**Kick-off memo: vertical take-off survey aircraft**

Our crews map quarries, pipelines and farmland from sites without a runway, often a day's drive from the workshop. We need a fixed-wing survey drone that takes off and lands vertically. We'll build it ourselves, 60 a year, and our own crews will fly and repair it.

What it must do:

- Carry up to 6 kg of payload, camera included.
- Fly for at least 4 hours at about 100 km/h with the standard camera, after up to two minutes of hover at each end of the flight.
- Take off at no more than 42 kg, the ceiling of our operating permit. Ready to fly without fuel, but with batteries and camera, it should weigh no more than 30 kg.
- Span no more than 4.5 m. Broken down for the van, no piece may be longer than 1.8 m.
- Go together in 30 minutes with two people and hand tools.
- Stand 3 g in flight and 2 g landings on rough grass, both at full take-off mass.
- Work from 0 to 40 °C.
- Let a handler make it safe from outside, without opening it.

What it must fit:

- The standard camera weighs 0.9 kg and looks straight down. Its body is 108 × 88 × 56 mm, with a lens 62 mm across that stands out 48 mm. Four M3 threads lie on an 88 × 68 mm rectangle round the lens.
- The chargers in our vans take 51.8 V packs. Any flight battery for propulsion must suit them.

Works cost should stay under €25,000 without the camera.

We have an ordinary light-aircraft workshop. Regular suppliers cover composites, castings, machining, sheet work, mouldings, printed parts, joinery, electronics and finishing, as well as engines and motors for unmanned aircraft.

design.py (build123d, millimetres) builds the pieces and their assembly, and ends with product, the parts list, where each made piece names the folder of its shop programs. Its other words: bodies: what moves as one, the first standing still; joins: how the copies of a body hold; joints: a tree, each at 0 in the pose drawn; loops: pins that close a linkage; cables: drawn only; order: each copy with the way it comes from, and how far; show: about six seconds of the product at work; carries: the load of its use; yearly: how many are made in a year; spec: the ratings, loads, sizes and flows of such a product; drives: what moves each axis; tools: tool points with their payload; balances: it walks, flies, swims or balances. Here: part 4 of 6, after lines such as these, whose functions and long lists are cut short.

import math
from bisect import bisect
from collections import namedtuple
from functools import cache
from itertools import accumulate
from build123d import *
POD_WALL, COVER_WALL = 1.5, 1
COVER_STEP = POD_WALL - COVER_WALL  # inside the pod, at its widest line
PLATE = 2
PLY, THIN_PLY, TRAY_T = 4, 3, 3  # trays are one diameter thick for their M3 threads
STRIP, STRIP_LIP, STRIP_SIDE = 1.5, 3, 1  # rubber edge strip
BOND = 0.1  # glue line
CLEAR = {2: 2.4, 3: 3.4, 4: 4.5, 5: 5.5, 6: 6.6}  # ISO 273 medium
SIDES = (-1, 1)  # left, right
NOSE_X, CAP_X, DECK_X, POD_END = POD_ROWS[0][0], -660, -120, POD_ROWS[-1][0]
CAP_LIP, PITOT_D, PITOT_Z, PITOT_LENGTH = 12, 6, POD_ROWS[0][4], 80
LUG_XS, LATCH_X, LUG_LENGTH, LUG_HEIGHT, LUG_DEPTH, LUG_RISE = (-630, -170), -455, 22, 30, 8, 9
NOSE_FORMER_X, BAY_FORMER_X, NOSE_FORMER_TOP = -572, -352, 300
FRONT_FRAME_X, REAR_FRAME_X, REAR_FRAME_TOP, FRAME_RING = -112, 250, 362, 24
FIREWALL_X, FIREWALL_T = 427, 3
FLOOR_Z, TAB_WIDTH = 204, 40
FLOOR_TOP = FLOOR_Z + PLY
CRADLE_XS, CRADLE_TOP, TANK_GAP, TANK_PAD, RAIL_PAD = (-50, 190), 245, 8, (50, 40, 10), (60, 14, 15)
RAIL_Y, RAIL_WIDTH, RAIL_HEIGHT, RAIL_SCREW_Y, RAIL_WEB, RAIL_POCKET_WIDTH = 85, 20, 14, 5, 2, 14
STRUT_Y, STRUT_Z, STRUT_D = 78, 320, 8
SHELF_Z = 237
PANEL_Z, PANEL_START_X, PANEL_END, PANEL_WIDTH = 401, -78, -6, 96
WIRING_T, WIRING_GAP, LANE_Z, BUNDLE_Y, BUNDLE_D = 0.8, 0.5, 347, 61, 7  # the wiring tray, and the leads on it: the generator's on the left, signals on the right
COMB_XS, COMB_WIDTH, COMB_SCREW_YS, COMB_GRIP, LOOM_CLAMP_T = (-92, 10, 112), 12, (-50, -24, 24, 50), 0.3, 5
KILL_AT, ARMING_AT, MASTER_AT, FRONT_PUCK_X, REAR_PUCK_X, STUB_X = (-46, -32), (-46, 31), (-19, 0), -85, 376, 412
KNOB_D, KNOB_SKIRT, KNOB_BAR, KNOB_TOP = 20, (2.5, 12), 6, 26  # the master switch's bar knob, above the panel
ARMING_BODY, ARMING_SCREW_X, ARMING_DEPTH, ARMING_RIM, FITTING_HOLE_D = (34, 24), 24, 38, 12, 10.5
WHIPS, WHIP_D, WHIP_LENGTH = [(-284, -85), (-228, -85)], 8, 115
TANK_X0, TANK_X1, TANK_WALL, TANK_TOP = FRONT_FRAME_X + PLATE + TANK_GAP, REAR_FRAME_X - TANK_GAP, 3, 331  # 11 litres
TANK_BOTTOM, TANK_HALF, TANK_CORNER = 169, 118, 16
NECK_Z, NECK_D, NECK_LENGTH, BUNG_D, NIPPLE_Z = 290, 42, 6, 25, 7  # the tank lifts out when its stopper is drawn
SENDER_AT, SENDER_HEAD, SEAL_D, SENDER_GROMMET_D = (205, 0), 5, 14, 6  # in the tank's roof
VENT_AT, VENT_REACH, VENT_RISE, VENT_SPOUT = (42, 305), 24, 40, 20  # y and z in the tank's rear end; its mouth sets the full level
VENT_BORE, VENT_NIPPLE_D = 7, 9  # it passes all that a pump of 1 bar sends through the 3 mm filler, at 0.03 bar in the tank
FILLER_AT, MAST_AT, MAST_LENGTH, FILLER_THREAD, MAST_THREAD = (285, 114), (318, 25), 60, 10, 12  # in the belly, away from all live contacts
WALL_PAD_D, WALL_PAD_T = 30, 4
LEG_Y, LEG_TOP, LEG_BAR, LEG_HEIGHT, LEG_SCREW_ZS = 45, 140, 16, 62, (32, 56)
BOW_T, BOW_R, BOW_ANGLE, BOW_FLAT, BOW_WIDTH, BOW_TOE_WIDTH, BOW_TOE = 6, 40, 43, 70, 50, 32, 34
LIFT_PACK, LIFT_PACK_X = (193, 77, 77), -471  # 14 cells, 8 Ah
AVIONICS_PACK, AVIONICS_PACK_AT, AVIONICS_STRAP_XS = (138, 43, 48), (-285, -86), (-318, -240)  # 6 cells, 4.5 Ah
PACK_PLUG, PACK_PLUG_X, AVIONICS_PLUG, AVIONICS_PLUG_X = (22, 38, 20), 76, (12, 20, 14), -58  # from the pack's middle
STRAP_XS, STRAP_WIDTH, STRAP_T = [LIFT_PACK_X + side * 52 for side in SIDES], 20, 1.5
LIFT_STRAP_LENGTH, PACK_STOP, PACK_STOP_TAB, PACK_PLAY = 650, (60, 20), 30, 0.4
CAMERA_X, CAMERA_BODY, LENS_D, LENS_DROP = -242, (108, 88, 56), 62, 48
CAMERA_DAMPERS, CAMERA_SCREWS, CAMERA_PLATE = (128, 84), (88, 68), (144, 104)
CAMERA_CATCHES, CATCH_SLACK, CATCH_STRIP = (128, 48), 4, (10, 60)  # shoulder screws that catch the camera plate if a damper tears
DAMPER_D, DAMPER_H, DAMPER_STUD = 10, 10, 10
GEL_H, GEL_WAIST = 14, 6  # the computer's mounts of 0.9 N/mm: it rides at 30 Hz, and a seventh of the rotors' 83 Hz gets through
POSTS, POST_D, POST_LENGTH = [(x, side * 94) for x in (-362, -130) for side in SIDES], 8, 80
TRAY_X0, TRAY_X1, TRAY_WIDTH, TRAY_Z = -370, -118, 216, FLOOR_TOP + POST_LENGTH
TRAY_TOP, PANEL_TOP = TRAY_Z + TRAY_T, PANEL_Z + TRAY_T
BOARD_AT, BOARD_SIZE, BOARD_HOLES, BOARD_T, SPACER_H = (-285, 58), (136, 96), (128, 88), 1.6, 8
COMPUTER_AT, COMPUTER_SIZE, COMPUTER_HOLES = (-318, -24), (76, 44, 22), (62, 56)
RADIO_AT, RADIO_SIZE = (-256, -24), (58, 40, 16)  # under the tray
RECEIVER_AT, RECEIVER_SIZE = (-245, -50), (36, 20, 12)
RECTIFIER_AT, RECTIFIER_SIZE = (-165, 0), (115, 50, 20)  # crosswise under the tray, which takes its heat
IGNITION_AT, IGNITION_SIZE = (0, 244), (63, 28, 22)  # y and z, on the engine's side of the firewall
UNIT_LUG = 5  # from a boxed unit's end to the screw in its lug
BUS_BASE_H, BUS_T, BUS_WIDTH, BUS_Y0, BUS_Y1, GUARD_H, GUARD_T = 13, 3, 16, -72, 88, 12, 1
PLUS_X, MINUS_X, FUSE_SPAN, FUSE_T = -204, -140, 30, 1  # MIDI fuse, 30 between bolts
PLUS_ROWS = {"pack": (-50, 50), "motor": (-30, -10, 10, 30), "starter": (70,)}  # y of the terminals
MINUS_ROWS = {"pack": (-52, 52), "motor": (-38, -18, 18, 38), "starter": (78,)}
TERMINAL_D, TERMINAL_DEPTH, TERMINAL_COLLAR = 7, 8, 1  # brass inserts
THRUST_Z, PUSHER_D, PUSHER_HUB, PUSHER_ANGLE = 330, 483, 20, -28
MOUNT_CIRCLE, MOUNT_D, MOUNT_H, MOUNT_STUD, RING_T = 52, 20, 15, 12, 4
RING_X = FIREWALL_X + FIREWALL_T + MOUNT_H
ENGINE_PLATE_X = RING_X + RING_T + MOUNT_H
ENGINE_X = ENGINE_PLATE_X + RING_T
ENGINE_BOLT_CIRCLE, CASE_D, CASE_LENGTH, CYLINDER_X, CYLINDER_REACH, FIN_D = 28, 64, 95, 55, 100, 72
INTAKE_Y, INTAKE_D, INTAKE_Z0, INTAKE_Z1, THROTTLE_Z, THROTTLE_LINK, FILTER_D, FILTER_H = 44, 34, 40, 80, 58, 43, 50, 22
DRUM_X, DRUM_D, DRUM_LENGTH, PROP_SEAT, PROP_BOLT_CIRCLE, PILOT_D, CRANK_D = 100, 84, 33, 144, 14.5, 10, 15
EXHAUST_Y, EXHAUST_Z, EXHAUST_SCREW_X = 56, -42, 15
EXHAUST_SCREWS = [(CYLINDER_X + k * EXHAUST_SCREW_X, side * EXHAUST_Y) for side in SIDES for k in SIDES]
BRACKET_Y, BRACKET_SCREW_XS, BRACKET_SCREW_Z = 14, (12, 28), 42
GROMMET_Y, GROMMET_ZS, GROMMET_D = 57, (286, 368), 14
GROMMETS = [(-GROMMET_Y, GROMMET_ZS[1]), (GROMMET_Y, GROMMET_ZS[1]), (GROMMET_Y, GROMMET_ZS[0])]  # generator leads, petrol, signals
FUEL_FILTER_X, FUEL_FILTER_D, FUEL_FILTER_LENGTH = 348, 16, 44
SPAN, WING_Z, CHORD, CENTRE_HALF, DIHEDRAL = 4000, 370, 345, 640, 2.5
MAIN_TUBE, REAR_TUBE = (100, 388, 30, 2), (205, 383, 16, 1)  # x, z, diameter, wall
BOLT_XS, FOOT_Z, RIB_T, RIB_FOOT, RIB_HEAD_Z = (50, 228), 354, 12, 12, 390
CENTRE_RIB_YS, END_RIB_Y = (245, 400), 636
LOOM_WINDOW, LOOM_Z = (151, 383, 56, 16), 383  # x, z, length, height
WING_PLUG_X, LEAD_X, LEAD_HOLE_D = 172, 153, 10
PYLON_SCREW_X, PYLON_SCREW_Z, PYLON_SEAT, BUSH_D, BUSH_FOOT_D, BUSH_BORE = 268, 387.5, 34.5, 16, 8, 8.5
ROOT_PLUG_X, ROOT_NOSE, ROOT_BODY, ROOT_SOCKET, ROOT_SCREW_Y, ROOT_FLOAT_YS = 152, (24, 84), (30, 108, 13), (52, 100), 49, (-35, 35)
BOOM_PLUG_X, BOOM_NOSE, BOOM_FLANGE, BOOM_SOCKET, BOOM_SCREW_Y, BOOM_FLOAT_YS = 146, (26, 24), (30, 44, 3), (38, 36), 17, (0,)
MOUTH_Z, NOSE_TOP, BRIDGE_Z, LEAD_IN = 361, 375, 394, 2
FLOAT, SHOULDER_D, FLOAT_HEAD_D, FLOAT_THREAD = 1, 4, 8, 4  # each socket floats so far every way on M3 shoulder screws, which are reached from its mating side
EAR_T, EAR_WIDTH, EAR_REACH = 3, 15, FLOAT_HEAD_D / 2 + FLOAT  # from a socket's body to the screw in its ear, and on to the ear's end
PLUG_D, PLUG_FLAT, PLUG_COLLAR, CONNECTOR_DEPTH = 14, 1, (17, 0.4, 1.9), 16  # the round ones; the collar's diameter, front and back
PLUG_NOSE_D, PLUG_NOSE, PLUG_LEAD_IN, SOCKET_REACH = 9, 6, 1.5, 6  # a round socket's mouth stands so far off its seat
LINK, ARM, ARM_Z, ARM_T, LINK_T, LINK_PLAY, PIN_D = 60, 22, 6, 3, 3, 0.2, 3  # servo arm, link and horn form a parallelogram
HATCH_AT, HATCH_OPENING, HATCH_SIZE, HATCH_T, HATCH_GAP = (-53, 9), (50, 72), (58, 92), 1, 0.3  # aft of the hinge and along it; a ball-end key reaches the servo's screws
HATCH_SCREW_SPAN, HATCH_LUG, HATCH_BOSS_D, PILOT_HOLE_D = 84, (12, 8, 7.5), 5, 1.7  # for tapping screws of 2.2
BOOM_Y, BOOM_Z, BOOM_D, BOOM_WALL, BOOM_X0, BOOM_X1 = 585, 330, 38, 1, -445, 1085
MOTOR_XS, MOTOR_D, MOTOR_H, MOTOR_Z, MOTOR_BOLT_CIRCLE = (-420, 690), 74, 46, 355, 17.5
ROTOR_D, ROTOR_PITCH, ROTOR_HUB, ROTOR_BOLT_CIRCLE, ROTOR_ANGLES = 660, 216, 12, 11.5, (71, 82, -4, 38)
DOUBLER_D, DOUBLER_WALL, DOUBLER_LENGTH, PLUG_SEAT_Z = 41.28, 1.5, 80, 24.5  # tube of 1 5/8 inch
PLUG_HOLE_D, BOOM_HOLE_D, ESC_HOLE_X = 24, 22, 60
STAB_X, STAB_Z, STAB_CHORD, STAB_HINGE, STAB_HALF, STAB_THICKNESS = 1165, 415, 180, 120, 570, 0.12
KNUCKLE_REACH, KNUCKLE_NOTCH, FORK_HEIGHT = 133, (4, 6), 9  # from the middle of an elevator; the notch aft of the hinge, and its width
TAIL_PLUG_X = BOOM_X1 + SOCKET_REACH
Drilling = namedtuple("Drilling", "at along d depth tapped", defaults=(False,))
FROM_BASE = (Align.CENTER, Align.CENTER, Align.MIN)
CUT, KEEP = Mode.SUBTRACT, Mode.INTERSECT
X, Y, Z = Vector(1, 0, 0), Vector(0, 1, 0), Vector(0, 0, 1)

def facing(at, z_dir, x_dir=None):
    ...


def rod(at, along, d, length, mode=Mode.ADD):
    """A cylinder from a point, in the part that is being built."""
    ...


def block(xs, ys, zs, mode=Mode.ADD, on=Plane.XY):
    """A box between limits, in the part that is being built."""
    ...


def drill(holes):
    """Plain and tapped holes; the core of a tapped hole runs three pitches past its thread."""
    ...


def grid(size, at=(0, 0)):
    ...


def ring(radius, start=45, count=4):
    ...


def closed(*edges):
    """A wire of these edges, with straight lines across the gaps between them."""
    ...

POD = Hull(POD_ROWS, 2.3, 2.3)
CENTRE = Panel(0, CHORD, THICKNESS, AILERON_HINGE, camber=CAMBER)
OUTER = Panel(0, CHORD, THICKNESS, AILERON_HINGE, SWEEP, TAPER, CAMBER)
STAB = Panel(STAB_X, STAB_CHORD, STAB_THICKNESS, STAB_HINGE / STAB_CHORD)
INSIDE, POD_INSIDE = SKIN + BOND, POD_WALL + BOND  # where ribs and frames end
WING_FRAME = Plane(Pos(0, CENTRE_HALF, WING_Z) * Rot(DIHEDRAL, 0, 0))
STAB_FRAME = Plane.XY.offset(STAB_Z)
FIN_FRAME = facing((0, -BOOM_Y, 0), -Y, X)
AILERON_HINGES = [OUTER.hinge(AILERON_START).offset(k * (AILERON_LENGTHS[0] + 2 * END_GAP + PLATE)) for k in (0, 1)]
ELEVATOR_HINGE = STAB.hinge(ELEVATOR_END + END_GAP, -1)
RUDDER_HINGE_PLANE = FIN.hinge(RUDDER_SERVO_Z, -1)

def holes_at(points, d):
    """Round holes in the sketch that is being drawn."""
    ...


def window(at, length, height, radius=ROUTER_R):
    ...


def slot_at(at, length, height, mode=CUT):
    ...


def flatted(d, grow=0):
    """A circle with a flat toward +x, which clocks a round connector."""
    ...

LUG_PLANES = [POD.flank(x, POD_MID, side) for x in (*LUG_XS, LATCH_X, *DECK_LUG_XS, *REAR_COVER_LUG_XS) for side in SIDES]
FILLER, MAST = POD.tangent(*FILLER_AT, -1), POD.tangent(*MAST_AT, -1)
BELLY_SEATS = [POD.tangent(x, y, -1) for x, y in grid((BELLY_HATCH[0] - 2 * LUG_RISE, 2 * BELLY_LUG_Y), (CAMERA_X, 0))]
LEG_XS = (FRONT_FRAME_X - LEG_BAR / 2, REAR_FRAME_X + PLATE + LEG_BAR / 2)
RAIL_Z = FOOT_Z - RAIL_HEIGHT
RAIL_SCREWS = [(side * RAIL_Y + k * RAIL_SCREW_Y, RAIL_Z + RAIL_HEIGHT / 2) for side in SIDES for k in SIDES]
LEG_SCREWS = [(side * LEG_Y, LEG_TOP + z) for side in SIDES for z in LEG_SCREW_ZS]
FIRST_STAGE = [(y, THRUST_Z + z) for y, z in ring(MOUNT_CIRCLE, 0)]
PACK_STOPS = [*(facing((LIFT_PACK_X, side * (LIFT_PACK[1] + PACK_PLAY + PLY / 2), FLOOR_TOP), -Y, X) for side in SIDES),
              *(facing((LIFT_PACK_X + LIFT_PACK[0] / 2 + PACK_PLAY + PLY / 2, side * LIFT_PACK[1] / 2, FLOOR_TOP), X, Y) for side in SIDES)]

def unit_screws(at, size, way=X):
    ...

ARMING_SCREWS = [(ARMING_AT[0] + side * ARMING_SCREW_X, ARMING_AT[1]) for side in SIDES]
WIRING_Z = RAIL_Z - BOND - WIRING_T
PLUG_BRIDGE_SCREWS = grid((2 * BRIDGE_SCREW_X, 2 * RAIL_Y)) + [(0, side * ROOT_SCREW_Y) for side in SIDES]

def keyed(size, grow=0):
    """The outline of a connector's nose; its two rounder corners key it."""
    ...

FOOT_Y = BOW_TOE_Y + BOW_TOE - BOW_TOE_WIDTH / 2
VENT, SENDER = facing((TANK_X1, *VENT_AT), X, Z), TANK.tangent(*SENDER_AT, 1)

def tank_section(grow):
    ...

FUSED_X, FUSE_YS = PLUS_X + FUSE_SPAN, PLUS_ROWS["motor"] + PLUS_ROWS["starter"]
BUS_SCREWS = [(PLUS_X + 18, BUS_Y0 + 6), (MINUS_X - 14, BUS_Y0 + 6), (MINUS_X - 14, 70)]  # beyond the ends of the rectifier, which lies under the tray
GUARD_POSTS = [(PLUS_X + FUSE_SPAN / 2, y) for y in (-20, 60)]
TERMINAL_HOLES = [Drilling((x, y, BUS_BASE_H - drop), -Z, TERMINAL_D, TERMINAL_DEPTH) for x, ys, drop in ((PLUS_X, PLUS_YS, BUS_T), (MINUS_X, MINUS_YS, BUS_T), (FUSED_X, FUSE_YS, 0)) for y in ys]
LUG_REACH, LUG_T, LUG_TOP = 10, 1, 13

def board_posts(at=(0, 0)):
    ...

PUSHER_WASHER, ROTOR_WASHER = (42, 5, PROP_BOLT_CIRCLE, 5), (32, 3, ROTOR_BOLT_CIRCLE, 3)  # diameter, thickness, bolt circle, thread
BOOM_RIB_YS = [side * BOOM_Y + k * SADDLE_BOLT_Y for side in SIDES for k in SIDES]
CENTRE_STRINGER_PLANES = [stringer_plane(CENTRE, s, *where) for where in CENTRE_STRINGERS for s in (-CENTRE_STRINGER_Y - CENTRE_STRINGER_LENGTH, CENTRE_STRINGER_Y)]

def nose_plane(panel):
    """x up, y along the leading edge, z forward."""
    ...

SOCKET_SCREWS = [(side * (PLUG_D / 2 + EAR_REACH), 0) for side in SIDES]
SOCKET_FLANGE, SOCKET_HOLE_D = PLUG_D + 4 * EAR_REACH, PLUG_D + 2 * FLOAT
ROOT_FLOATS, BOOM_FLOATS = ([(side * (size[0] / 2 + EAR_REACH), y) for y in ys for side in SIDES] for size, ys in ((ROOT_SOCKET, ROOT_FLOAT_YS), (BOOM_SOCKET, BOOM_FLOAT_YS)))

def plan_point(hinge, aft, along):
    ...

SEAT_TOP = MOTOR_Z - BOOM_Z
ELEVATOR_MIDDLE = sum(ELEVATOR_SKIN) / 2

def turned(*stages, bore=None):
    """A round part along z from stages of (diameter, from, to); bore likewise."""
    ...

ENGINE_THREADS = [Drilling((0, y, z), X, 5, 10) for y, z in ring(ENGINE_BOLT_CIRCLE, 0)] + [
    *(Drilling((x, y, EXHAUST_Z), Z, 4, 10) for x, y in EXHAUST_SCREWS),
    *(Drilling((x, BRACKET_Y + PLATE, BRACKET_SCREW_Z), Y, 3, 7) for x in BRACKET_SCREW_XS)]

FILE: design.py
def make_engine():
    with BuildPart() as engine:
        rod((0, 0, 0), X, CASE_D + 8, 8)
        rod((0, 0, 0), X, CASE_D, CASE_LENGTH)
        chamfer(engine.edges().filter_by(GeomType.CIRCLE).sort_by(Axis.X)[-1], 10)
        rod((CASE_LENGTH, 0, 0), X, 36, DRUM_X + DRUM_LENGTH - CASE_LENGTH - 5)
        rod((CYLINDER_X, -CYLINDER_REACH, 0), Y, 48, 2 * CYLINDER_REACH)
        for side in SIDES:
            for k, y in enumerate(range(38, CYLINDER_REACH, 6)):  # cooling fins
                rod((CYLINDER_X, side * y, 0), Y * side, FIN_D - 5 * max(k - 7, 0), 2)
            rod((CYLINDER_X, side * CYLINDER_REACH, 0), Y * side, 10, 14)  # spark plug
            rod((CYLINDER_X, side * INTAKE_Y, 0), Z, INTAKE_D, INTAKE_Z0)
            block((CYLINDER_X - 21, CYLINDER_X + 21), (side * (EXHAUST_Y - 11), side * (EXHAUST_Y + 11)), (EXHAUST_Z, 0))
            rod((CYLINDER_X, side * EXHAUST_Y, EXHAUST_Z), Z, 14, 20, CUT)
            rod((CYLINDER_X, side * INTAKE_Y, INTAKE_Z0), -Z, 20, 18, CUT)
        block((BRACKET_SCREW_XS[0] - 5, BRACKET_SCREW_XS[1] + 5), (BRACKET_Y + PLATE, BRACKET_Y + PLATE + 8), (15, BRACKET_SCREW_Z + 4))
        rod((20, 0, 0), X, CRANK_D + 0.06, PROP_SEAT, CUT)
        drill(ENGINE_THREADS)
    return engine.part


def make_generator_stator():
    with BuildPart() as stator:
        with BuildSketch(Plane.YZ.offset(DRUM_X + 4)):
            Circle(25)
            with PolarLocations(29.5, 18):
                Rectangle(11, 7)
            Circle(18, mode=CUT)
        extrude(amount=20)
    return stator.part


CRANK_THREADS = [Drilling((PROP_SEAT, y, z), -X, 5, 11) for y, z in ring(PROP_BOLT_CIRCLE, 0)]


def make_crankshaft():
    with BuildPart() as crank:
        rod((20.1, 0, 0), X, CRANK_D, PROP_SEAT - 20.1)
        rod((DRUM_X + DRUM_LENGTH, 0, 0), X, PUSHER_WASHER[0], PROP_SEAT - DRUM_X - DRUM_LENGTH)
        rod((PROP_SEAT, 0, 0), X, PILOT_D, PUSHER_HUB + PUSHER_WASHER[1] + 3)
        drill(CRANK_THREADS)
    return crank.part


def make_generator_drum():
    with BuildPart() as drum:
        rod((DRUM_X, 0, 0), X, DRUM_D, DRUM_LENGTH)
        chamfer(drum.edges().sort_by(Axis.X)[-1], 4)
        rod((DRUM_X, 0, 0), X, 72, DRUM_LENGTH - 4.9, CUT)
        with BuildSketch(Plane.YZ.offset(DRUM_X)):
            Circle(CRANK_D / 2)
            with PolarLocations(29, 8):
                Circle(5)
        extrude(amount=DRUM_LENGTH, mode=CUT)
    return drum.part


def make_carburettor():
    with BuildPart() as body:
        add(turned((INTAKE_D + 8, INTAKE_Z0, INTAKE_Z0 + 5), (INTAKE_D, INTAKE_Z0, INTAKE_Z1 - 12), (INTAKE_D + 6, INTAKE_Z1 - 12, INTAKE_Z1 - 8), (26, INTAKE_Z1 - 8, INTAKE_Z1 + 6)))
        block((0, 25), (-11, 11), (THROTTLE_Z - 11, THROTTLE_Z + 9))  # diaphragm pump
        rod((0, 0, INTAKE_Z0), Z, 20, 60, CUT)
        rod((0, -30, THROTTLE_Z), Y, 5.06, 60, CUT)
    return body.part


def make_air_filter():
    with BuildPart() as air_filter:
        Cylinder(FILTER_D / 2 - 3, FILTER_H, align=FROM_BASE)
        for z in (0, FILTER_H - 5):
            rod((0, 0, z), Z, FILTER_D, 5)
        fillet(air_filter.edges().sort_by(Axis.Z)[-1], 3)
        rod((0, 0, 0), Z, 26, FILTER_H - 6, CUT)
    return air_filter.part


def make_throttle_shaft():
    """Along z, with its lever along x and a butterfly in each carburettor."""
    middle = BRACKET_Y
    with BuildPart() as shaft:
        rod((0, 0, middle - INTAKE_Y - 19), Z, 5, 2 * INTAKE_Y + 38)
        with BuildSketch(Plane.XY.offset(ARM_Z)):
            with Locations((ARM / 2, 0)):
                SlotCenterToCenter(ARM, 7)
            holes_at([(ARM, 0)], 2.5)
        extrude(amount=ARM_T)
        for side in SIDES:
            rod(Vector(0, 0, middle + side * INTAKE_Y) - Vector(0.4, 0.3, 0), (4, 3, 0), 19.4, 1)
    return shaft.part


def make_plug_cap():
    with BuildPart() as cap:
        add(turned((17, 0, 20), bore=(9.7, 0, 14)))
        fillet(cap.edges().sort_by(Axis.Z)[-1], 4)
        rod((-5, 0, 13), -X, 10, 18)
    return cap.part


SILENCER_Z, SILENCER_D, SILENCER_LENGTH, FLANGE_T = -63, 40, 88, 4


def make_silencer():
    def passages(wall, mode):
        rod((CYLINDER_X, wall - SILENCER_LENGTH / 2, SILENCER_Z), Y, SILENCER_D - 2 * wall, SILENCER_LENGTH - 2 * wall, mode)
        rod((CYLINDER_X, -EXHAUST_Y, SILENCER_Z), Y, 13 - 2 * wall, 2 * EXHAUST_Y, mode)
        rod((CYLINDER_X, 24, SILENCER_Z), X - Z * 0.6, 16 - 2 * wall, 38 + wall, mode)
        for side in SIDES:
            rod((CYLINDER_X, side * EXHAUST_Y, EXHAUST_Z), -Z, 16 - 2 * wall, EXHAUST_Z - SILENCER_Z + 8 - wall, mode)
    with BuildPart() as silencer:
        with BuildSketch(Plane.XY.offset(EXHAUST_Z)):
            with Locations(*[(CYLINDER_X, side * EXHAUST_Y) for side in SIDES]):
                SlotOverall(2 * EXHAUST_SCREW_X + 12, 19)
            holes_at(EXHAUST_SCREWS, CLEAR[4])
        extrude(amount=-FLANGE_T)
        passages(0, Mode.ADD)
        passages(1, CUT)
    return silencer.part


def make_pack(size):
    with BuildPart() as pack:
        Box(*size, align=FROM_BASE)
        fillet(pack.edges(), 3)
    return pack.part


def pack_nose(plug, grip=0):
    """The part of a battery's plug that enters the pack, below z = 0."""
    with BuildPart() as nose:
        extrude(keyed(plug, grip - 1), -10)
    return nose.part


def make_battery(size, plug, plug_x):
    """With a keyed socket in its top."""
    with BuildPart() as pack:
        add(make_pack(size))
        add(Pos(plug_x, 0, size[2]) * pack_nose(plug), mode=CUT)
    return pack.part


def make_battery_plug(size):
    with BuildPart() as plug:
        extrude(keyed(size), size[2])
        add(pack_nose(size, 0.02))
    return plug.part


def make_strap(width, height, board):
    """Goes round a battery and under the board that it stands on."""
    with BuildPart() as strap:
        with BuildSketch(Plane.YZ):
            with Locations((0, (height - board) / 2)):
                RectangleRounded(width + 1 + 2 * STRAP_T, height + board + 2 * STRAP_T, 2)
                Rectangle(width + 1, height + board, mode=CUT)
        extrude(amount=STRAP_WIDTH / 2, both=True)
    return strap.part


def make_lift_strap():
    """Its tail is pulled back through the buckle, and laps the top of both packs and their side."""
    half, top = LIFT_PACK[1] + 0.5 + STRAP_T, LIFT_PACK[2] + STRAP_T
    buckle, wide = half - 10, (-STRAP_WIDTH / 2, STRAP_WIDTH / 2)
    tail = LIFT_STRAP_LENGTH - 2 * (2 * half + top + PLY) - half - buckle
    with BuildPart() as strap:
        add(make_strap(2 * LIFT_PACK[1], LIFT_PACK[2], PLY))
        block(wide, (-half - STRAP_T, buckle), (top, top + STRAP_T))
        block(wide, (-half - STRAP_T, -half), (top - tail, top))
        block((wide[0] - 3, wide[1] + 3), (buckle - 2, buckle + 6), (top - 1, top + 3))
    return strap.part


def make_boxed_unit(size, fins=0):
    """A case with a lug at each end."""
    length, width, height = size
    with BuildPart() as unit:
        Box(*size, align=FROM_BASE)
        fillet(unit.edges().filter_by(Axis.Z), 3)
        block((-length / 2 - 2 * UNIT_LUG, length / 2 + 2 * UNIT_LUG), (-5, 5), (0, 2))
        for k in range(fins):
            y = width * ((k + 0.5) / fins - 0.5) * 0.85
            block((-length, length), (y - 1.5, y + 1.5), (height - 4, height), CUT)
        drill([Drilling((x, y, 0), Z, CLEAR[3], 2) for x, y in unit_screws((0, 0), size)])
    return unit.part


def make_flight_computer():
    length, width, height = COMPUTER_SIZE
    with BuildPart() as computer:
        with BuildSketch():
            RectangleRounded(length, COMPUTER_HOLES[1] + 10, 5)
            holes_at(grid(COMPUTER_HOLES), CLEAR[3])
        extrude(amount=2)
        block((-length / 2, length / 2), (-width / 2, width / 2), (0, height / 2))
        with BuildSketch():
            RectangleRounded(40, 40, 5)  # inertial module
        extrude(amount=height)
        chamfer(computer.edges().group_by(Axis.Z)[-1], 2)
    return computer.part


def make_camera():
    with BuildPart() as camera:
        Box(*CAMERA_BODY, align=FROM_BASE)
        fillet(camera.edges().filter_by(Axis.Z), 5)
        rod((0, 0, 0), -Z, LENS_D, LENS_DROP)
        rod((0, 0, -LENS_DROP), Z, LENS_D - 8, 3, CUT)
        drill([Drilling((x, y, 0), Z, 3, 8) for x, y in grid(CAMERA_SCREWS)])
    return camera.part


def make_fuse():
    with BuildPart() as fuse:
        with BuildSketch():
            Rectangle(FUSE_SPAN + 11, 12)
            holes_at([(side * FUSE_SPAN / 2, 0) for side in SIDES], CLEAR[5])
        extrude(amount=FUSE_T)
        block((-7, 7), (-6, 6), (0, 7))
    return fuse.part


def make_cable_lug(barrel):
    """Bent up at a right angle."""
    with BuildPart() as lug:
        with BuildSketch():
            with Locations((LUG_REACH / 2, 0)):
                SlotCenterToCenter(LUG_REACH, 10)
            Circle(CLEAR[5] / 2, mode=CUT)
        extrude(amount=LUG_T)
        rod((LUG_REACH, 0, 0), Z, barrel, LUG_TOP)
    return lug.part


def make_arming_socket():
    x, y = (size / 2 for size in ARMING_BODY)
    with BuildPart() as socket:
        with BuildSketch():
            RectangleRounded(2 * ARMING_SCREW_X + 8, ARMING_BODY[1], 3)
            holes_at([(side * ARMING_SCREW_X, 0) for side in SIDES], CLEAR[3])
        extrude(amount=1.5)
        block((-x, x), (-y, y), (-ARMING_DEPTH, ARMING_RIM))
        block((2 - x, x - 2), (2 - y, y - 2), (-6, ARMING_RIM), CUT)
    return socket.part


def make_arming_plug():
    x, y = (size / 2 for size in ARMING_BODY)
    with BuildPart() as plug:
        with BuildSketch(Plane.XY.offset(ARMING_RIM)):
            RectangleRounded(2 * x + 2, 2 * y + 2, 5)
        extrude(amount=14)
        fillet(plug.edges().group_by(Axis.Z)[-1], 4)
        block((2 - x, x - 2), (2 - y, y - 2), (-5, ARMING_RIM))
    return plug.part


def make_panel_fitting(d, height, below):
    """A round head on an M10 x 1 shank."""
    with BuildPart() as fitting:
        add(turned((d, 0, height), (10, -below, 0)))
        fillet(fitting.edges().sort_by(Axis.Z)[-1], 3)
    return fitting.part


def make_master_switch():
    return turned((14, 0, KNOB_SKIRT[0] - 0.5), (10, -16, 0), bore=(6.06, -8, KNOB_SKIRT[0]))


def make_master_knob():
    """A bar for finger and thumb, on a skirt that fills the deck's hole."""
    with BuildPart() as knob:
        with BuildSketch(Plane.XY.offset(KNOB_SKIRT[0])):
            SlotOverall(KNOB_D - 1, KNOB_BAR)
        extrude(amount=KNOB_TOP - KNOB_SKIRT[0])
        fillet(knob.edges().group_by(Axis.Z)[-1], 1.5)
        add(turned((KNOB_D, *KNOB_SKIRT), (6, -7.9, KNOB_SKIRT[0])))
    return knob.part


def make_gnss_antenna():
    with BuildPart() as puck:
        add(turned((44, 0, 15), (6, -6, 0)))
        fillet(puck.edges().sort_by(Axis.Z)[-1], 8)
    return puck.part


def make_whip(d, length, stud):
    with BuildPart() as whip:
        add(turned((d, 0, length), (6, -stud, 0)))
        fillet(whip.edges().sort_by(Axis.Z)[-1], d / 3)
    return whip.part


def make_pitot_tube():
    with BuildPart() as pitot:
        add(turned((PITOT_D, -26, PITOT_LENGTH), (11, 0, 5), bore=(2, -26, PITOT_LENGTH)))
        chamfer(pitot.edges().group_by(Axis.Z)[-1].sort_by(SortBy.RADIUS)[-1], 1.5)
    return pitot.part


def make_airspeed_sensor():
    return make_pack((22, 28, 14))


def make_socket():
    """The floating half of a round connector; it mates at z = 0, and its mouth is flared."""
    with BuildPart() as socket:
        rod((0, 0, 0), -Z, PLUG_D, CONNECTOR_DEPTH)
        with BuildSketch(Plane.XY.offset(-SOCKET_REACH)):
            SlotOverall(SOCKET_FLANGE, EAR_WIDTH)
            holes_at(SOCKET_SCREWS, SHOULDER_D + 2 * FLOAT)
        extrude(amount=EAR_T)
        extrude(flatted(PLUG_NOSE_D, BOND), PLUG_NOSE + 0.5, dir=-Z, mode=CUT)
        loft([Pos(0, 0, -depth) * flatted(PLUG_NOSE_D, BOND + PLUG_LEAD_IN - depth) for depth in (0, PLUG_LEAD_IN)], mode=CUT)
    return socket.part


def make_plug():
    """The fixed half; its tapered nose draws the socket into line and turns it to its flat."""
    with BuildPart() as plug:
        add(turned(PLUG_COLLAR))
        extrude(Pos(0, 0, PLUG_COLLAR[1]) * flatted(PLUG_D), CONNECTOR_DEPTH - PLUG_COLLAR[1], dir=Z)
        extrude(Pos(0, 0, PLUG_COLLAR[1]) * flatted(PLUG_NOSE_D), PLUG_COLLAR[1] + PLUG_NOSE - PLUG_LEAD_IN, dir=-Z)
        loft([Pos(0, 0, rise - PLUG_NOSE) * flatted(PLUG_NOSE_D, rise - PLUG_LEAD_IN) for rise in (0, PLUG_LEAD_IN)])
    return plug.part


def blind_socket(size, nose, screws):
    """It hangs from z = 0 by its ears, and its mouth is flared."""
    mouth = MOUTH_Z - BRIDGE_Z
    with BuildPart() as socket:
        block((-size[0] / 2, size[0] / 2), (-size[1] / 2, size[1] / 2), (mouth, 0))
        with BuildSketch():
            with Locations(*[(0, y) for _, y in screws[::2]]):
                RectangleRounded(size[0] + 4 * EAR_REACH, EAR_WIDTH, 4)
            holes_at(screws, SHOULDER_D + 2 * FLOAT)
        extrude(amount=-EAR_T)
        extrude(Pos(0, 0, mouth) * keyed(nose, BOND), NOSE_TOP - MOUTH_Z + 0.5, mode=CUT)
        loft([Pos(0, 0, mouth + rise) * keyed(nose, BOND + LEAD_IN - rise) for rise in (0, LEAD_IN)], mode=CUT)
    return socket.part


def blind_nose(nose, height):
    """In the plug that is being built."""
    extrude(keyed(nose), height - LEAD_IN)
    loft([Pos(0, 0, height - LEAD_IN + rise) * keyed(nose, -rise) for rise in (0, LEAD_IN)])


def make_boom_socket():
    return blind_socket(BOOM_SOCKET, BOOM_NOSE, BOOM_FLOATS)


def make_root_socket():
    return blind_socket(ROOT_SOCKET, ROOT_NOSE, ROOT_FLOATS)


PLUG_TAIL = 3


def make_boom_plug():
    with BuildPart() as plug:
        Box(*BOOM_FLANGE, align=FROM_BASE)
        rod((0, 0, 0), -Z, PLUG_HOLE_D - 3.4, PLUG_TAIL)
        blind_nose(BOOM_NOSE, NOSE_TOP - BOOM_Z - PLUG_SEAT_Z)
        drill([Drilling((0, side * BOOM_SCREW_Y, 0), Z, CLEAR[3], BOOM_FLANGE[2]) for side in SIDES])
    return plug.part


def make_root_plug():
    """Its leads leave forward, under the bridge."""
    with BuildPart() as plug:
        Box(*ROOT_BODY, align=(Align.CENTER, Align.CENTER, Align.MAX))
        blind_nose(ROOT_NOSE, NOSE_TOP - FOOT_Z)
        drill([Drilling((0, side * ROOT_SCREW_Y, 0), -Z, 3, 7) for side in SIDES])
    return plug.part


def make_tank_stopper():
    with BuildPart() as stopper:
        add(turned((BUNG_D + 3.5, -10, 0), (BUNG_D + 7, 0, 4)))
        for x, y in ring(NIPPLE_Z, 0, 2):  # feed and filler
            rod((x, y, 4), Z, 4, 12)
            rod((x, y, -10), Z, 3, 26, CUT)
    return stopper.part


def make_vent_valve():
    """Vent and overflow, with x up. It has no float: air and petrol pass freely, and its ball shuts it only when the aircraft lies over."""
    def passages(bung, riser, spout, more, mode):
        rod((0, 0, -7), Z, bung, VENT_REACH + 7, mode)
        rod((-more, 0, VENT_REACH), X, riser, VENT_RISE + 2 * more, mode)
        rod((VENT_RISE, 0, VENT_REACH), Z, spout, VENT_SPOUT, mode)
    with BuildPart() as valve:
        add(turned((SEAL_D + 2, -7, 0), (SEAL_D + 6, 0, 4)))
        passages(SEAL_D - 2, SEAL_D + 2, VENT_NIPPLE_D, 8, Mode.ADD)
        passages(VENT_BORE, SEAL_D - 2, VENT_BORE, 6, CUT)
    return valve.part


def make_level_sender():
    return turned((8, TANK_BOTTOM + 10 - TANK_TOP, 0), (SEAL_D + 2, -7, 0), (30, 0, SENDER_HEAD))


def make_filler_valve():
    """A flange on a threaded shank, with a nipple inside the wall."""
    return turned((18, 0, 6), (FILLER_THREAD, -9, 0), (4, -18, 0), bore=(3, -18, 6))


def make_vent_mast():
    return turned((18, 0, 3), (MAST_THREAD, -9, 0), (VENT_NIPPLE_D, -18, 3 + MAST_LENGTH), bore=(VENT_BORE, -18, 3 + MAST_LENGTH))


def make_fuel_filter():
    half = FUEL_FILTER_LENGTH / 2
    return turned((4, -half, half), (FUEL_FILTER_D, 9 - half, half - 9), bore=(3, -half, half))


def make_cable_tie():
    """Drawn tight round the fuel filter and a strut."""
    r, small, apart = FUEL_FILTER_D / 2, STRUT_D / 2, (FUEL_FILTER_D + STRUT_D) / 2
    way = Vector(r - small, math.sqrt(apart ** 2 - (r - small) ** 2)) / apart
    with BuildPart() as tie:
        with BuildSketch():
            for grow, mode in ((1, Mode.ADD), (0, CUT)):
                a, b = way * (r + grow), X * apart + way * (small + grow)
                arcs = (Edge.make_three_point_arc(a, -X * (r + grow), (a.X, -a.Y)), Edge.make_three_point_arc((b.X, -b.Y), X * (apart + small + grow), b))
                add(Face(closed(*arcs)), mode=mode)
        extrude(amount=2, both=True)
        block((-r - 4.5, -r - 0.5), (-2.5, 2.5), (-3, 3))
    return tie.part


def make_grommet(d=GROMMET_D, wall=FIREWALL_T):
    return turned((d + 4, -1.5, 0), (d, 0, wall), (d + 4, wall, wall + 1.5), bore=(d - 3, -1.5, wall + 1.5))


def make_rib_grommet():
    return make_grommet(LEAD_HOLE_D, PLATE)


def make_boom_grommet():
    """Follows the wall of the boom, whose axis is x."""
    with BuildPart() as wall:
        rod((-20, 0, 0), X, BOOM_D, 40)
        rod((-20, 0, 0), X, BOOM_D - 2 * BOOM_WALL, 40, CUT)
        rod((0, 0, 0), -Z, BOOM_HOLE_D, BOOM_D, CUT)
    with BuildPart() as grommet:
        rod((-20, 0, 0), X, BOOM_D + 2 * STRIP_SIDE, 40)
        rod((-20, 0, 0), X, BOOM_D - 2 * (BOOM_WALL + STRIP_SIDE), 40, CUT)
        rod((0, 0, 0), -Z, BOOM_HOLE_D + 4, BOOM_D, KEEP)
        rod((0, 0, 0), -Z, BOOM_HOLE_D - 2, BOOM_D, CUT)
        add(wall.part, mode=CUT)
    return grommet.part


def strip_layers(thickness):
    """A U-shaped strip on a plate's edge, as layers: how far each reaches over the plate, where it begins."""
    return (STRIP_LIP, -STRIP_SIDE, STRIP_SIDE), (0, 0, thickness), (STRIP_LIP, thickness, STRIP_SIDE)


def make_window_strip(at, width, height, corner):
    with BuildPart() as strip:
        for over, z, thickness in strip_layers(PLATE):
            with BuildSketch(Plane.XY.offset(z)):
                with Locations(at):
                    RectangleRounded(width + 2 * over, height + 2 * over, corner + over)
                window(at, width - 2 * STRIP, height - 2 * STRIP, corner - STRIP)
            extrude(amount=thickness)
    return strip.part


def make_cradle_strip():
    with BuildPart() as strip:
        for over, z, thickness in strip_layers(PLY):
            with BuildSketch(Plane.XY.offset(z)):
                add(tank_section(STRIP + over))
                add(tank_section(0), mode=CUT)
                slot_at((0, CRADLE_TOP + 100), 300, 200)
            extrude(amount=thickness, dir=Z)
    return strip.part


def make_spacer(height):
    with BuildPart() as spacer:
        with BuildSketch():
            RegularPolygon(2.75, 6, major_radius=False)
        extrude(amount=height)
        rod((0, 0, 0), -Z, 3, 5)
        rod((0, 0, height), -Z, 3, 6, CUT)
    return spacer.part


# ================================================================ where the copies stand: left before right, front before rear
def at(point, z_dir=Z, x_dir=None):
    return facing(point, z_dir, x_dir).location


def image(v, side, about=Y):
    """A point or direction of the right side, on either side."""
    return Vector(v) - about * (Vector(v).dot(about) * (1 - side))


def either(plane, side, flip_z=False):
    """A plane of the right side on either side. On the left its y is turned round, or its z."""
    return facing(image(plane.origin, side), image(plane.z_dir, side) * (side if flip_z else 1), image(plane.x_dir, side))


def within(frame, plane):
    return Plane(frame.location * plane.location)


def across(x):
    return Plane.YZ.offset(x).location


def on_wings(plane, flip_z=True):
    return [either(within(WING_FRAME, plane), side, flip_z).location for side in SIDES]


def on_fins(plane):
    return [either(within(FIN_FRAME, plane), -side).location for side in SIDES]


def spots(points, z, way=Z):
    return [at((x, y, z), way) for x, y in points]


def on_each(places, *relative):
    return [place * one for place in places for one in relative]


HOME = Location()
WINGS = [either(WING_FRAME, side).location for side in SIDES]
FINS = [Pos(0, (side + 1) * BOOM_Y, 0) * FIN_FRAME.location for side in SIDES]
BOOMS = [Pos(0, side * BOOM_Y, BOOM_Z) for side in SIDES]
LIFT_UNITS = [Pos(x, side * BOOM_Y, BOOM_Z) for x in MOTOR_XS for side in SIDES]
LIFT_NAMES = [f"{end} {side} rotor" for end in ("front", "rear") for side in ("left", "right")]
MOTORS = on_each(LIFT_UNITS, Pos(0, 0, SEAT_TOP))
ROTORS = [motor * Pos(0, 0, MOTOR_H) * Rot(0, 0, angle - 90) for motor, angle in zip(MOTORS, ROTOR_ANGLES)]
CLOCKWISE = (0, 3)  # seen from above
ENGINE = Pos(ENGINE_X, 0, THRUST_Z)
CRANK = ENGINE * Rot(PUSHER_ANGLE, 0, 0)
PUSHER = CRANK * at((PROP_SEAT, 0, 0), X, -Z)

# Each control: its name, the plane of its hinge at the servo's rib, the way its horn points, its travel and the length of its link.
Control = namedtuple("Control", "name hinge horn travel link")
SIDE_NAMES = dict(zip(SIDES, ("left", "right")))
CONTROLS = []
for label, native, flip, horn_way, travel in (
        ("inner aileron", within(WING_FRAME, AILERON_HINGES[0]), 1, -Z, 20), ("outer aileron", within(WING_FRAME, AILERON_HINGES[1]), 1, -Z, 20),
        ("elevator", within(STAB_FRAME, ELEVATOR_HINGE), 1, -Z, 25), ("rudder", within(FIN_FRAME, RUDDER_HINGE_PLANE), -1, Y, 25)):
    for side in SIDES:
        plane = either(native, side * flip)
        CONTROLS.append(Control(f"{SIDE_NAMES[side]} {label}", plane, plane.y_dir * math.copysign(1, plane.y_dir.dot(image(horn_way, side * flip))), travel, LINK))
CONTROLS.append(Control("throttle", facing((ENGINE_X + CYLINDER_X, BRACKET_Y, THRUST_Z + THROTTLE_Z), -Y, X), Z, 37.5, THROTTLE_LINK))


def control_point(c, aft=0, out=0, along=0):
    return c.hinge.origin + c.hinge.x_dir * aft + c.horn * out + c.hinge.z_dir * along


def control_place(c, aft=0, out=0, along=0, x_dir=None):
    return at(control_point(c, aft, out, along), c.hinge.z_dir, c.hinge.x_dir if x_dir is None else x_dir)


def hatch_plane(panel, hinge):
    """The middle plane of a hatch, under a servo of the right side; its y runs along the hinge."""
    def skin_at(aft, along):
        x, s = plan_point(hinge, HATCH_AT[0] + aft, HATCH_AT[1] + along)
        return Vector(x, s, panel.level(x, s, -1))
    reach = HATCH_OPENING[0] / 2
    aft, along = skin_at(reach, 0) - skin_at(-reach, 0), skin_at(0, reach) - skin_at(0, -reach)
    return facing(skin_at(0, 0) - Z * (HATCH_GAP + HATCH_T / 2), aft.cross(along), aft)


def on_hatches(depth):
    """Two places on each hatch, `depth` below its middle plane and pointing down."""
    downs = [hatch.z_dir * math.copysign(1, -hatch.z_dir.Z) for hatch in HATCHES]
    return [at(hatch.origin + hatch.y_dir * (k * HATCH_SCREW_SPAN / 2) + down * depth, down, hatch.x_dir) for hatch, down in zip(HATCHES, downs) for k in SIDES]


HATCHES = [either(within(frame, hatch_plane(panel, hinge)), side, True)
           for frame, panel, hinge in (*((WING_FRAME, OUTER, hinge) for hinge in AILERON_HINGES), (STAB_FRAME, STAB, ELEVATOR_HINGE)) for side in SIDES]
LUGS = [p.offset(-POD_INSIDE).location if p.y_dir.Z > 0 else facing(p.offset(-POD_INSIDE).origin, p.z_dir, -p.x_dir).location for p in LUG_PLANES]
COVER_SEATS = on_each(LUGS, Pos(0, LUG_RISE, POD_INSIDE))
BELLY_LUGS = [facing(p.offset(-POD_INSIDE).origin, p.z_dir, p.x_dir * math.copysign(1, CAMERA_X - p.origin.X)).location for p in BELLY_SEATS]
CAMERA_Z = FLOOR_Z - DAMPER_H
CATCH_SHOULDER = FLOOR_TOP - CAMERA_Z + PLATE + CATCH_SLACK
BUS_TOP = TRAY_TOP + BUS_BASE_H
CONTACT_Z = BUS_TOP + TERMINAL_COLLAR  # the top of the bars
FIREWALL_BACK, PACK_TOP, AVIONICS_TOP = FIREWALL_X + FIREWALL_T, FLOOR_TOP + LIFT_PACK[2], TRAY_TOP + AVIONICS_PACK[2]
PACK_PLUGS = [Vector(LIFT_PACK_X + PACK_PLUG_X, side * LIFT_PACK[1] / 2, PACK_TOP) for side in SIDES]
AVIONICS_PLUG_AT = Vector(AVIONICS_PACK_AT[0] + AVIONICS_PLUG_X, AVIONICS_PACK_AT[1], AVIONICS_TOP)

KNUCKLE_YS = sorted(side * (ELEVATOR_MIDDLE + k * KNUCKLE_REACH) for side in SIDES for k in SIDES)
SECOND_STAGE = [(y, THRUST_Z + z) for y, z in ring(MOUNT_CIRCLE)]
STRUTS = [(side * STRUT_Y, STRUT_Z) for side in SIDES]
ROUND_CONNECTORS = [at((WING_PLUG_X, side * CENTRE_HALF, LOOM_Z), Y * side, X) for side in SIDES] + [at((TAIL_PLUG_X, side * BOOM_Y, BOOM_Z), X, Z) for side in SIDES]
BOOM_SOCKETS, ROOT_SOCKETS = [Pos(BOOM_PLUG_X, side * BOOM_Y, BRIDGE_Z) for side in SIDES], [Pos(ROOT_PLUG_X, 0, BRIDGE_Z)]
COMBS = [Pos(x, 0, LANE_Z) for x in COMB_XS]
FUEL_FILTER_AT = Vector(FUEL_FILTER_X, STRUT_Y - (STRUT_D + FUEL_FILTER_D) / 2, STRUT_Z)


def turned_over(y):
    return Pos(0, y, STAB_Z) * Rot(180, 0, 0)


def bulkhead(points, x, way):
    return [at((x, y, z), X * way) for y, z in points]


def lug_seats(kind):
    """Where the lugs of one size of lead lie: the plus side, then the minus side."""
    x, z = (PLUS_X, CONTACT_Z) if kind == "pack" else (FUSED_X, CONTACT_Z + FUSE_T)
    return [Vector(x, y, z) for y in PLUS_ROWS[kind]] + [Vector(MINUS_X, y, CONTACT_Z) for y in MINUS_ROWS[kind]]


PLACES = {
    # pod
    **{name: [HOME] for name in ("Belly", "Belly hatch", "Deck", "Rear cover", "Canopy", "Nose cap", "Wing fairing", "Fuel tank", "Filler pad", "Mast pad")},
    "Canopy lug": LUGS[:10],
    "Tail lug": LUGS[10:],
    "Belly lug": BELLY_LUGS,
    "Lug insert": on_each(LUGS, Pos(0, LUG_RISE, COVER_STEP - 0.5)) + on_each(BELLY_LUGS, Pos(0, 0, -0.1)),
    "Belly hatch screw": [p.location for p in BELLY_SEATS],
    "Canopy screw": COVER_SEATS[:4],
    "Canopy latch": COVER_SEATS[4:6],
    "Deck screw": COVER_SEATS[6:],
    "Nose former": [across(NOSE_FORMER_X)],
    "Bay former": [across(BAY_FORMER_X)],
    "Front frame": [across(FRONT_FRAME_X)],
    "Rear frame": [across(REAR_FRAME_X)],
    "Firewall": [across(FIREWALL_X)],
    "Floor": [Pos(0, 0, FLOOR_Z)],
    "Front cradle": [across(CRADLE_XS[0])],
    "Rear cradle": [across(CRADLE_XS[1])],
    "Cradle strip": [across(x) for x in CRADLE_XS],
    "Front window strip": [across(FRONT_FRAME_X)],
    "Wiring tray": [Pos(0, 0, WIRING_Z)],
    "Sender grommet": [Pos(*SENDER_AT, WIRING_Z)],
    **{name: COMBS for name in ("Loom comb", "Loom clamp")},
    "Loom screw": on_each(COMBS, *spots([(0, y) for y in COMB_SCREW_YS], LOOM_CLAMP_T)),
    "Pack stop": [stop.location for stop in PACK_STOPS],
    "Panel bridge": [across(PANEL_START_X), across(PANEL_END - TRAY_T)],
    "Engine shelf": [Pos(0, 0, SHELF_Z)],
    "Switch panel": [Pos(0, 0, PANEL_Z)],
    "Wing rail": [Pos(FRONT_FRAME_X + PLATE, side * RAIL_Y, RAIL_Z) for side in SIDES],
    "Rail screw": bulkhead(RAIL_SCREWS, FRONT_FRAME_X, -1) + bulkhead(RAIL_SCREWS, REAR_FRAME_X + PLATE, 1),
    "Plug bridge": [Pos(ROOT_PLUG_X, 0, FOOT_Z)],
    "Root plug": [Pos(ROOT_PLUG_X, 0, FOOT_Z)],
    "Bridge screw": on_each([Pos(ROOT_PLUG_X, 0, FOOT_Z)], *spots(PLUG_BRIDGE_SCREWS, PLATE)),
    "Firewall strut": bulkhead(STRUTS, REAR_FRAME_X + PLATE, 1),
    "Strut screw": bulkhead(STRUTS, REAR_FRAME_X, -1) + bulkhead(STRUTS, FIREWALL_X + FIREWALL_T, 1),
    "Leg block": [Pos(x, side * LEG_Y, LEG_TOP) for x in LEG_XS for side in SIDES],
    "Leg screw": bulkhead(LEG_SCREWS, FRONT_FRAME_X + PLATE, 1) + bulkhead(LEG_SCREWS, REAR_FRAME_X, -1),
    "Landing bow": [Pos(x, 0, 0) for x in LEG_XS],
    "Bow screw": spots([(x, side * LEG_Y) for x in LEG_XS for side in SIDES], LEG_TOP - BOW_T, -Z),
    "Foot": [Pos(x, side * FOOT_Y, 0) for x in LEG_XS for side in SIDES],
    "Tank pad": [at((FRONT_FRAME_X + PLATE, 0, 262), X, Y), at((REAR_FRAME_X, 0, 214), -X, Y)],
    "Rail pad": [at((x, side * RAIL_Y, WIRING_Z), -Z, X) for x in CRADLE_XS for side in SIDES],
    "Tank stopper": [at((TANK_X1 + NECK_LENGTH, 0, NECK_Z), X, Z)],
    "Vent valve": [VENT.location],
    "Level sender": [SENDER.location],
    "Filler valve": [FILLER.location],
    "Vent mast": [MAST.location],
    "Fuel filter": [at(FUEL_FILTER_AT, X)],
    "Cable tie": [at(FUEL_FILTER_AT, X, Y)],
    "Grommet": bulkhead(GROMMETS, FIREWALL_X, 1),
    "Pitot tube": [at((NOSE_X, 0, PITOT_Z), -X)],
    "Airspeed sensor": [at((NOSE_FORMER_X, 0, PITOT_Z + 10), -X, Z)],
    "Kill switch": [Pos(*KILL_AT, PANEL_TOP)],
    **{name: [Pos(*MASTER_AT, PANEL_TOP)] for name in ("Master switch", "Master knob")},
    "Panel nut": spots([KILL_AT, MASTER_AT], PANEL_Z, -Z) + [at(FILLER.offset(-POD_WALL - WALL_PAD_T).origin, -FILLER.z_dir)],
    "Mast nut": [at(MAST.offset(-POD_WALL - WALL_PAD_T).origin, -MAST.z_dir)],
    "Arming socket": [Pos(*ARMING_AT, PANEL_TOP)],
    "Arming plug": [Pos(*ARMING_AT, PANEL_TOP)],
    "Socket screw": spots(ARMING_SCREWS, PANEL_TOP + 1.5),
    "GNSS antenna": [POD.crown(x).offset(0.15).location for x in (FRONT_PUCK_X, REAR_PUCK_X)],
    "Stub antenna": [POD.crown(STUB_X).offset(0.05).location],
    "Whip antenna": spots(WHIPS, FLOOR_Z, -Z),
    "Antenna nut": spots(WHIPS, FLOOR_TOP) + [at(POD.crown(STUB_X).offset(-COVER_WALL - 0.2).origin, -POD.crown(STUB_X).z_dir)],
    # bay
    "Lift pack": [Pos(LIFT_PACK_X, side * LIFT_PACK[1] / 2, FLOOR_TOP) for side in SIDES],
    "Pack plug": [Pos(point) for point in PACK_PLUGS],
    "Avionics pack": [Pos(*AVIONICS_PACK_AT, TRAY_TOP)],
    "Avionics plug": [Pos(AVIONICS_PLUG_AT)],
    "Lift strap": [Pos(x, 0, FLOOR_TOP) for x in STRAP_XS],
    "Avionics strap": [Pos(x, AVIONICS_PACK_AT[1], TRAY_TOP) for x in AVIONICS_STRAP_XS],
    "Damper": spots(grid(CAMERA_DAMPERS, (CAMERA_X, 0)), FLOOR_Z, -Z),
    "Gel mount": spots(grid(COMPUTER_HOLES, COMPUTER_AT), TRAY_TOP),
    "Damper nut": spots(grid(CAMERA_DAMPERS, (CAMERA_X, 0)), FLOOR_TOP) + spots(grid(COMPUTER_HOLES, COMPUTER_AT), TRAY_Z, -Z),
    "Damper screw": spots(grid(CAMERA_DAMPERS, (CAMERA_X, 0)), CAMERA_Z - PLATE, -Z) + spots(grid(COMPUTER_HOLES, COMPUTER_AT), TRAY_TOP + GEL_H + 2),
    "Camera plate": [Pos(CAMERA_X, 0, CAMERA_Z - PLATE)],
    "Camera": [Pos(CAMERA_X, 0, CAMERA_Z)],
    "Camera screw": spots(grid(CAMERA_SCREWS, (CAMERA_X, 0)), CAMERA_Z - PLATE, -Z),
    "Catch strip": [Pos(CAMERA_X + side * CAMERA_CATCHES[0] / 2, 0, FLOOR_TOP) for side in SIDES],
    "Catch screw": spots(grid(CAMERA_CATCHES, (CAMERA_X, 0)), FLOOR_TOP, -Z),
    "Tray post": spots(POSTS, FLOOR_TOP),
    "Post screw": spots(POSTS, FLOOR_Z, -Z) + spots(POSTS, TRAY_TOP),
    "Avionics tray": [Pos(0, 0, TRAY_Z)],
    "Spacer": spots(board_posts(BOARD_AT), TRAY_TOP),
    "Power board": [Pos(*BOARD_AT, TRAY_TOP + SPACER_H)],
    "Board screw": spots(board_posts(BOARD_AT), TRAY_TOP + SPACER_H + BOARD_T),
    "Flight computer": [Pos(*COMPUTER_AT, TRAY_TOP + GEL_H)],
    "Radio": [at((*RADIO_AT, TRAY_Z), -Z, X)],
    "Receiver": [Pos(*RECEIVER_AT, TRAY_TOP)],
    "Rectifier": [at((*RECTIFIER_AT, TRAY_Z), -Z, Y)],
    "Ignition box": [at((FIREWALL_BACK, *IGNITION_AT), X, Y)],
    "Unit screw": spots(unit_screws(RADIO_AT, RADIO_SIZE) + unit_screws(RECTIFIER_AT, RECTIFIER_SIZE, Y), TRAY_Z - 2, -Z) + spots(unit_screws(RECEIVER_AT, RECEIVER_SIZE), TRAY_TOP + 2),
    "Ignition screw": bulkhead(unit_screws(IGNITION_AT, IGNITION_SIZE), FIREWALL_BACK + 2, 1),
    "Bus base": [Pos(0, 0, TRAY_TOP)],
    "Base screw": spots(BUS_SCREWS, BUS_TOP),
    "Terminal insert": [Pos(Vector(hole.at) + Z * TRAY_TOP) for hole in TERMINAL_HOLES],
    "Plus bar": [Pos(PLUS_X, 0, CONTACT_Z - BUS_T)],
    "Minus bar": [Pos(MINUS_X, 0, CONTACT_Z - BUS_T)],
    **{name: [Pos(PLUS_X + FUSE_SPAN / 2, y, CONTACT_Z) for y in PLUS_ROWS[kind]] for name, kind in (("Lift fuse", "motor"), ("Starter fuse", "starter"))},
    **{name: [Pos(seat) for seat in lug_seats(kind)] for name, kind in (("Pack lug", "pack"), ("Cable lug", "motor"), ("Starter lug", "starter"))},
    "Bus screw": [Pos(seat + Z * LUG_T) for kind in PLUS_ROWS for seat in lug_seats(kind)] + [Pos(PLUS_X, y, CONTACT_Z + FUSE_T) for y in FUSE_YS],
    "Guard spacer": spots(GUARD_POSTS, BUS_TOP),
    "Bus guard": [Pos(0, 0, BUS_TOP + GUARD_H)],
    "Guard screw": spots(GUARD_POSTS, BUS_TOP + GUARD_H + GUARD_T),
    # engine
    "Rubber mount": bulkhead(FIRST_STAGE, RING_X, -1) + bulkhead(SECOND_STAGE, ENGINE_PLATE_X, -1),
    "Mount screw": bulkhead(FIRST_STAGE, FIREWALL_X, -1) + bulkhead(SECOND_STAGE, RING_X, -1),
    "Mount nut": bulkhead(FIRST_STAGE, RING_X + RING_T, 1) + bulkhead(SECOND_STAGE, ENGINE_X, 1),
    "Damping ring": [Pos(0, 0, THRUST_Z) * across(RING_X)],
    "Engine plate": [Pos(0, 0, THRUST_Z) * across(ENGINE_PLATE_X)],
    "Engine screw": bulkhead([(y, THRUST_Z + z) for y, z in ring(ENGINE_BOLT_CIRCLE, 0)], ENGINE_PLATE_X, -1),
    **{name: [ENGINE] for name in ("Engine", "Generator stator", "Silencer")},
    **{name: [CRANK] for name in ("Crankshaft", "Generator drum")},
    "Carburettor": [ENGINE * Pos(CYLINDER_X, side * INTAKE_Y, 0) for side in SIDES],
    "Air filter": [ENGINE * Pos(CYLINDER_X, side * INTAKE_Y, INTAKE_Z1) for side in SIDES],
    "Plug cap": [ENGINE * at((CYLINDER_X, side * CYLINDER_REACH, 0), Y * side, X) for side in SIDES],
    "Silencer screw": on_each([ENGINE], *spots(EXHAUST_SCREWS, EXHAUST_Z - FLANGE_T, -Z)),
    "Throttle shaft": [control_place(CONTROLS[8], x_dir=Z)],
    "Throttle bracket": [ENGINE * at((0, BRACKET_Y + PLATE, 0), -Y, X)],
    "Bracket screw": [ENGINE * at((x, BRACKET_Y, BRACKET_SCREW_Z), -Y) for x in BRACKET_SCREW_XS],
    "Pusher": [PUSHER],
    "Pusher washer": [PUSHER * Pos(0, 0, PUSHER_HUB)],
    "Pusher screw": on_each([PUSHER], *spots(ring(PROP_BOLT_CIRCLE, 0), PUSHER_HUB + PUSHER_WASHER[1])),
    # centre wing
    **{name: [Pos(0, 0, WING_Z)] for name in ("Centre upper skin", "Centre lower skin")},
    "Main tube": [Pos(MAIN_TUBE[0], 0, MAIN_TUBE[1])],
    "Rear tube": [Pos(REAR_TUBE[0], 0, REAR_TUBE[1])],
    **{name: [at((0, y, WING_Z), -Y, X) for y in ys] for name, ys in (
        ("Pod rib", (-RAIL_Y, RAIL_Y)), ("Boom rib", BOOM_RIB_YS), ("End rib", (-END_RIB_Y, END_RIB_Y)), ("Centre rib", sorted(side * y for y in CENTRE_RIB_YS for side in SIDES)))},
    "Wing bolt": spots([(x, side * RAIL_Y) for x in BOLT_XS for side in SIDES], RIB_HEAD_Z),
    "Centre stringer": [Pos(0, 0, WING_Z) * plane.location for plane in CENTRE_STRINGER_PLANES],
    "Centre nose strip": [Pos(0, 0, WING_Z) * nose_plane(CENTRE).location],
    **{name: ROOT_SOCKETS for name in ("Root socket", "Root bridge")},
    **{name: BOOM_SOCKETS for name in ("Boom socket", "Socket bridge")},
    "Socket plate": [at((0, side * (END_RIB_Y - (PLY + TRAY_T) / 2), WING_Z), -Y, X) for side in SIDES],
    "Float screw": on_each(ROUND_CONNECTORS, *spots(SOCKET_SCREWS, -SOCKET_REACH)) + on_each(BOOM_SOCKETS, *spots(BOOM_FLOATS, 0, -Z)) + on_each(ROOT_SOCKETS, *spots(ROOT_FLOATS, 0, -Z)),
    "Wing bush": [Pos(0, side * BOOM_Y, WING_Z) for side in SIDES],
    "Pylon screw": spots([(PYLON_SCREW_X, side * BOOM_Y) for side in SIDES], PYLON_SCREW_Z),
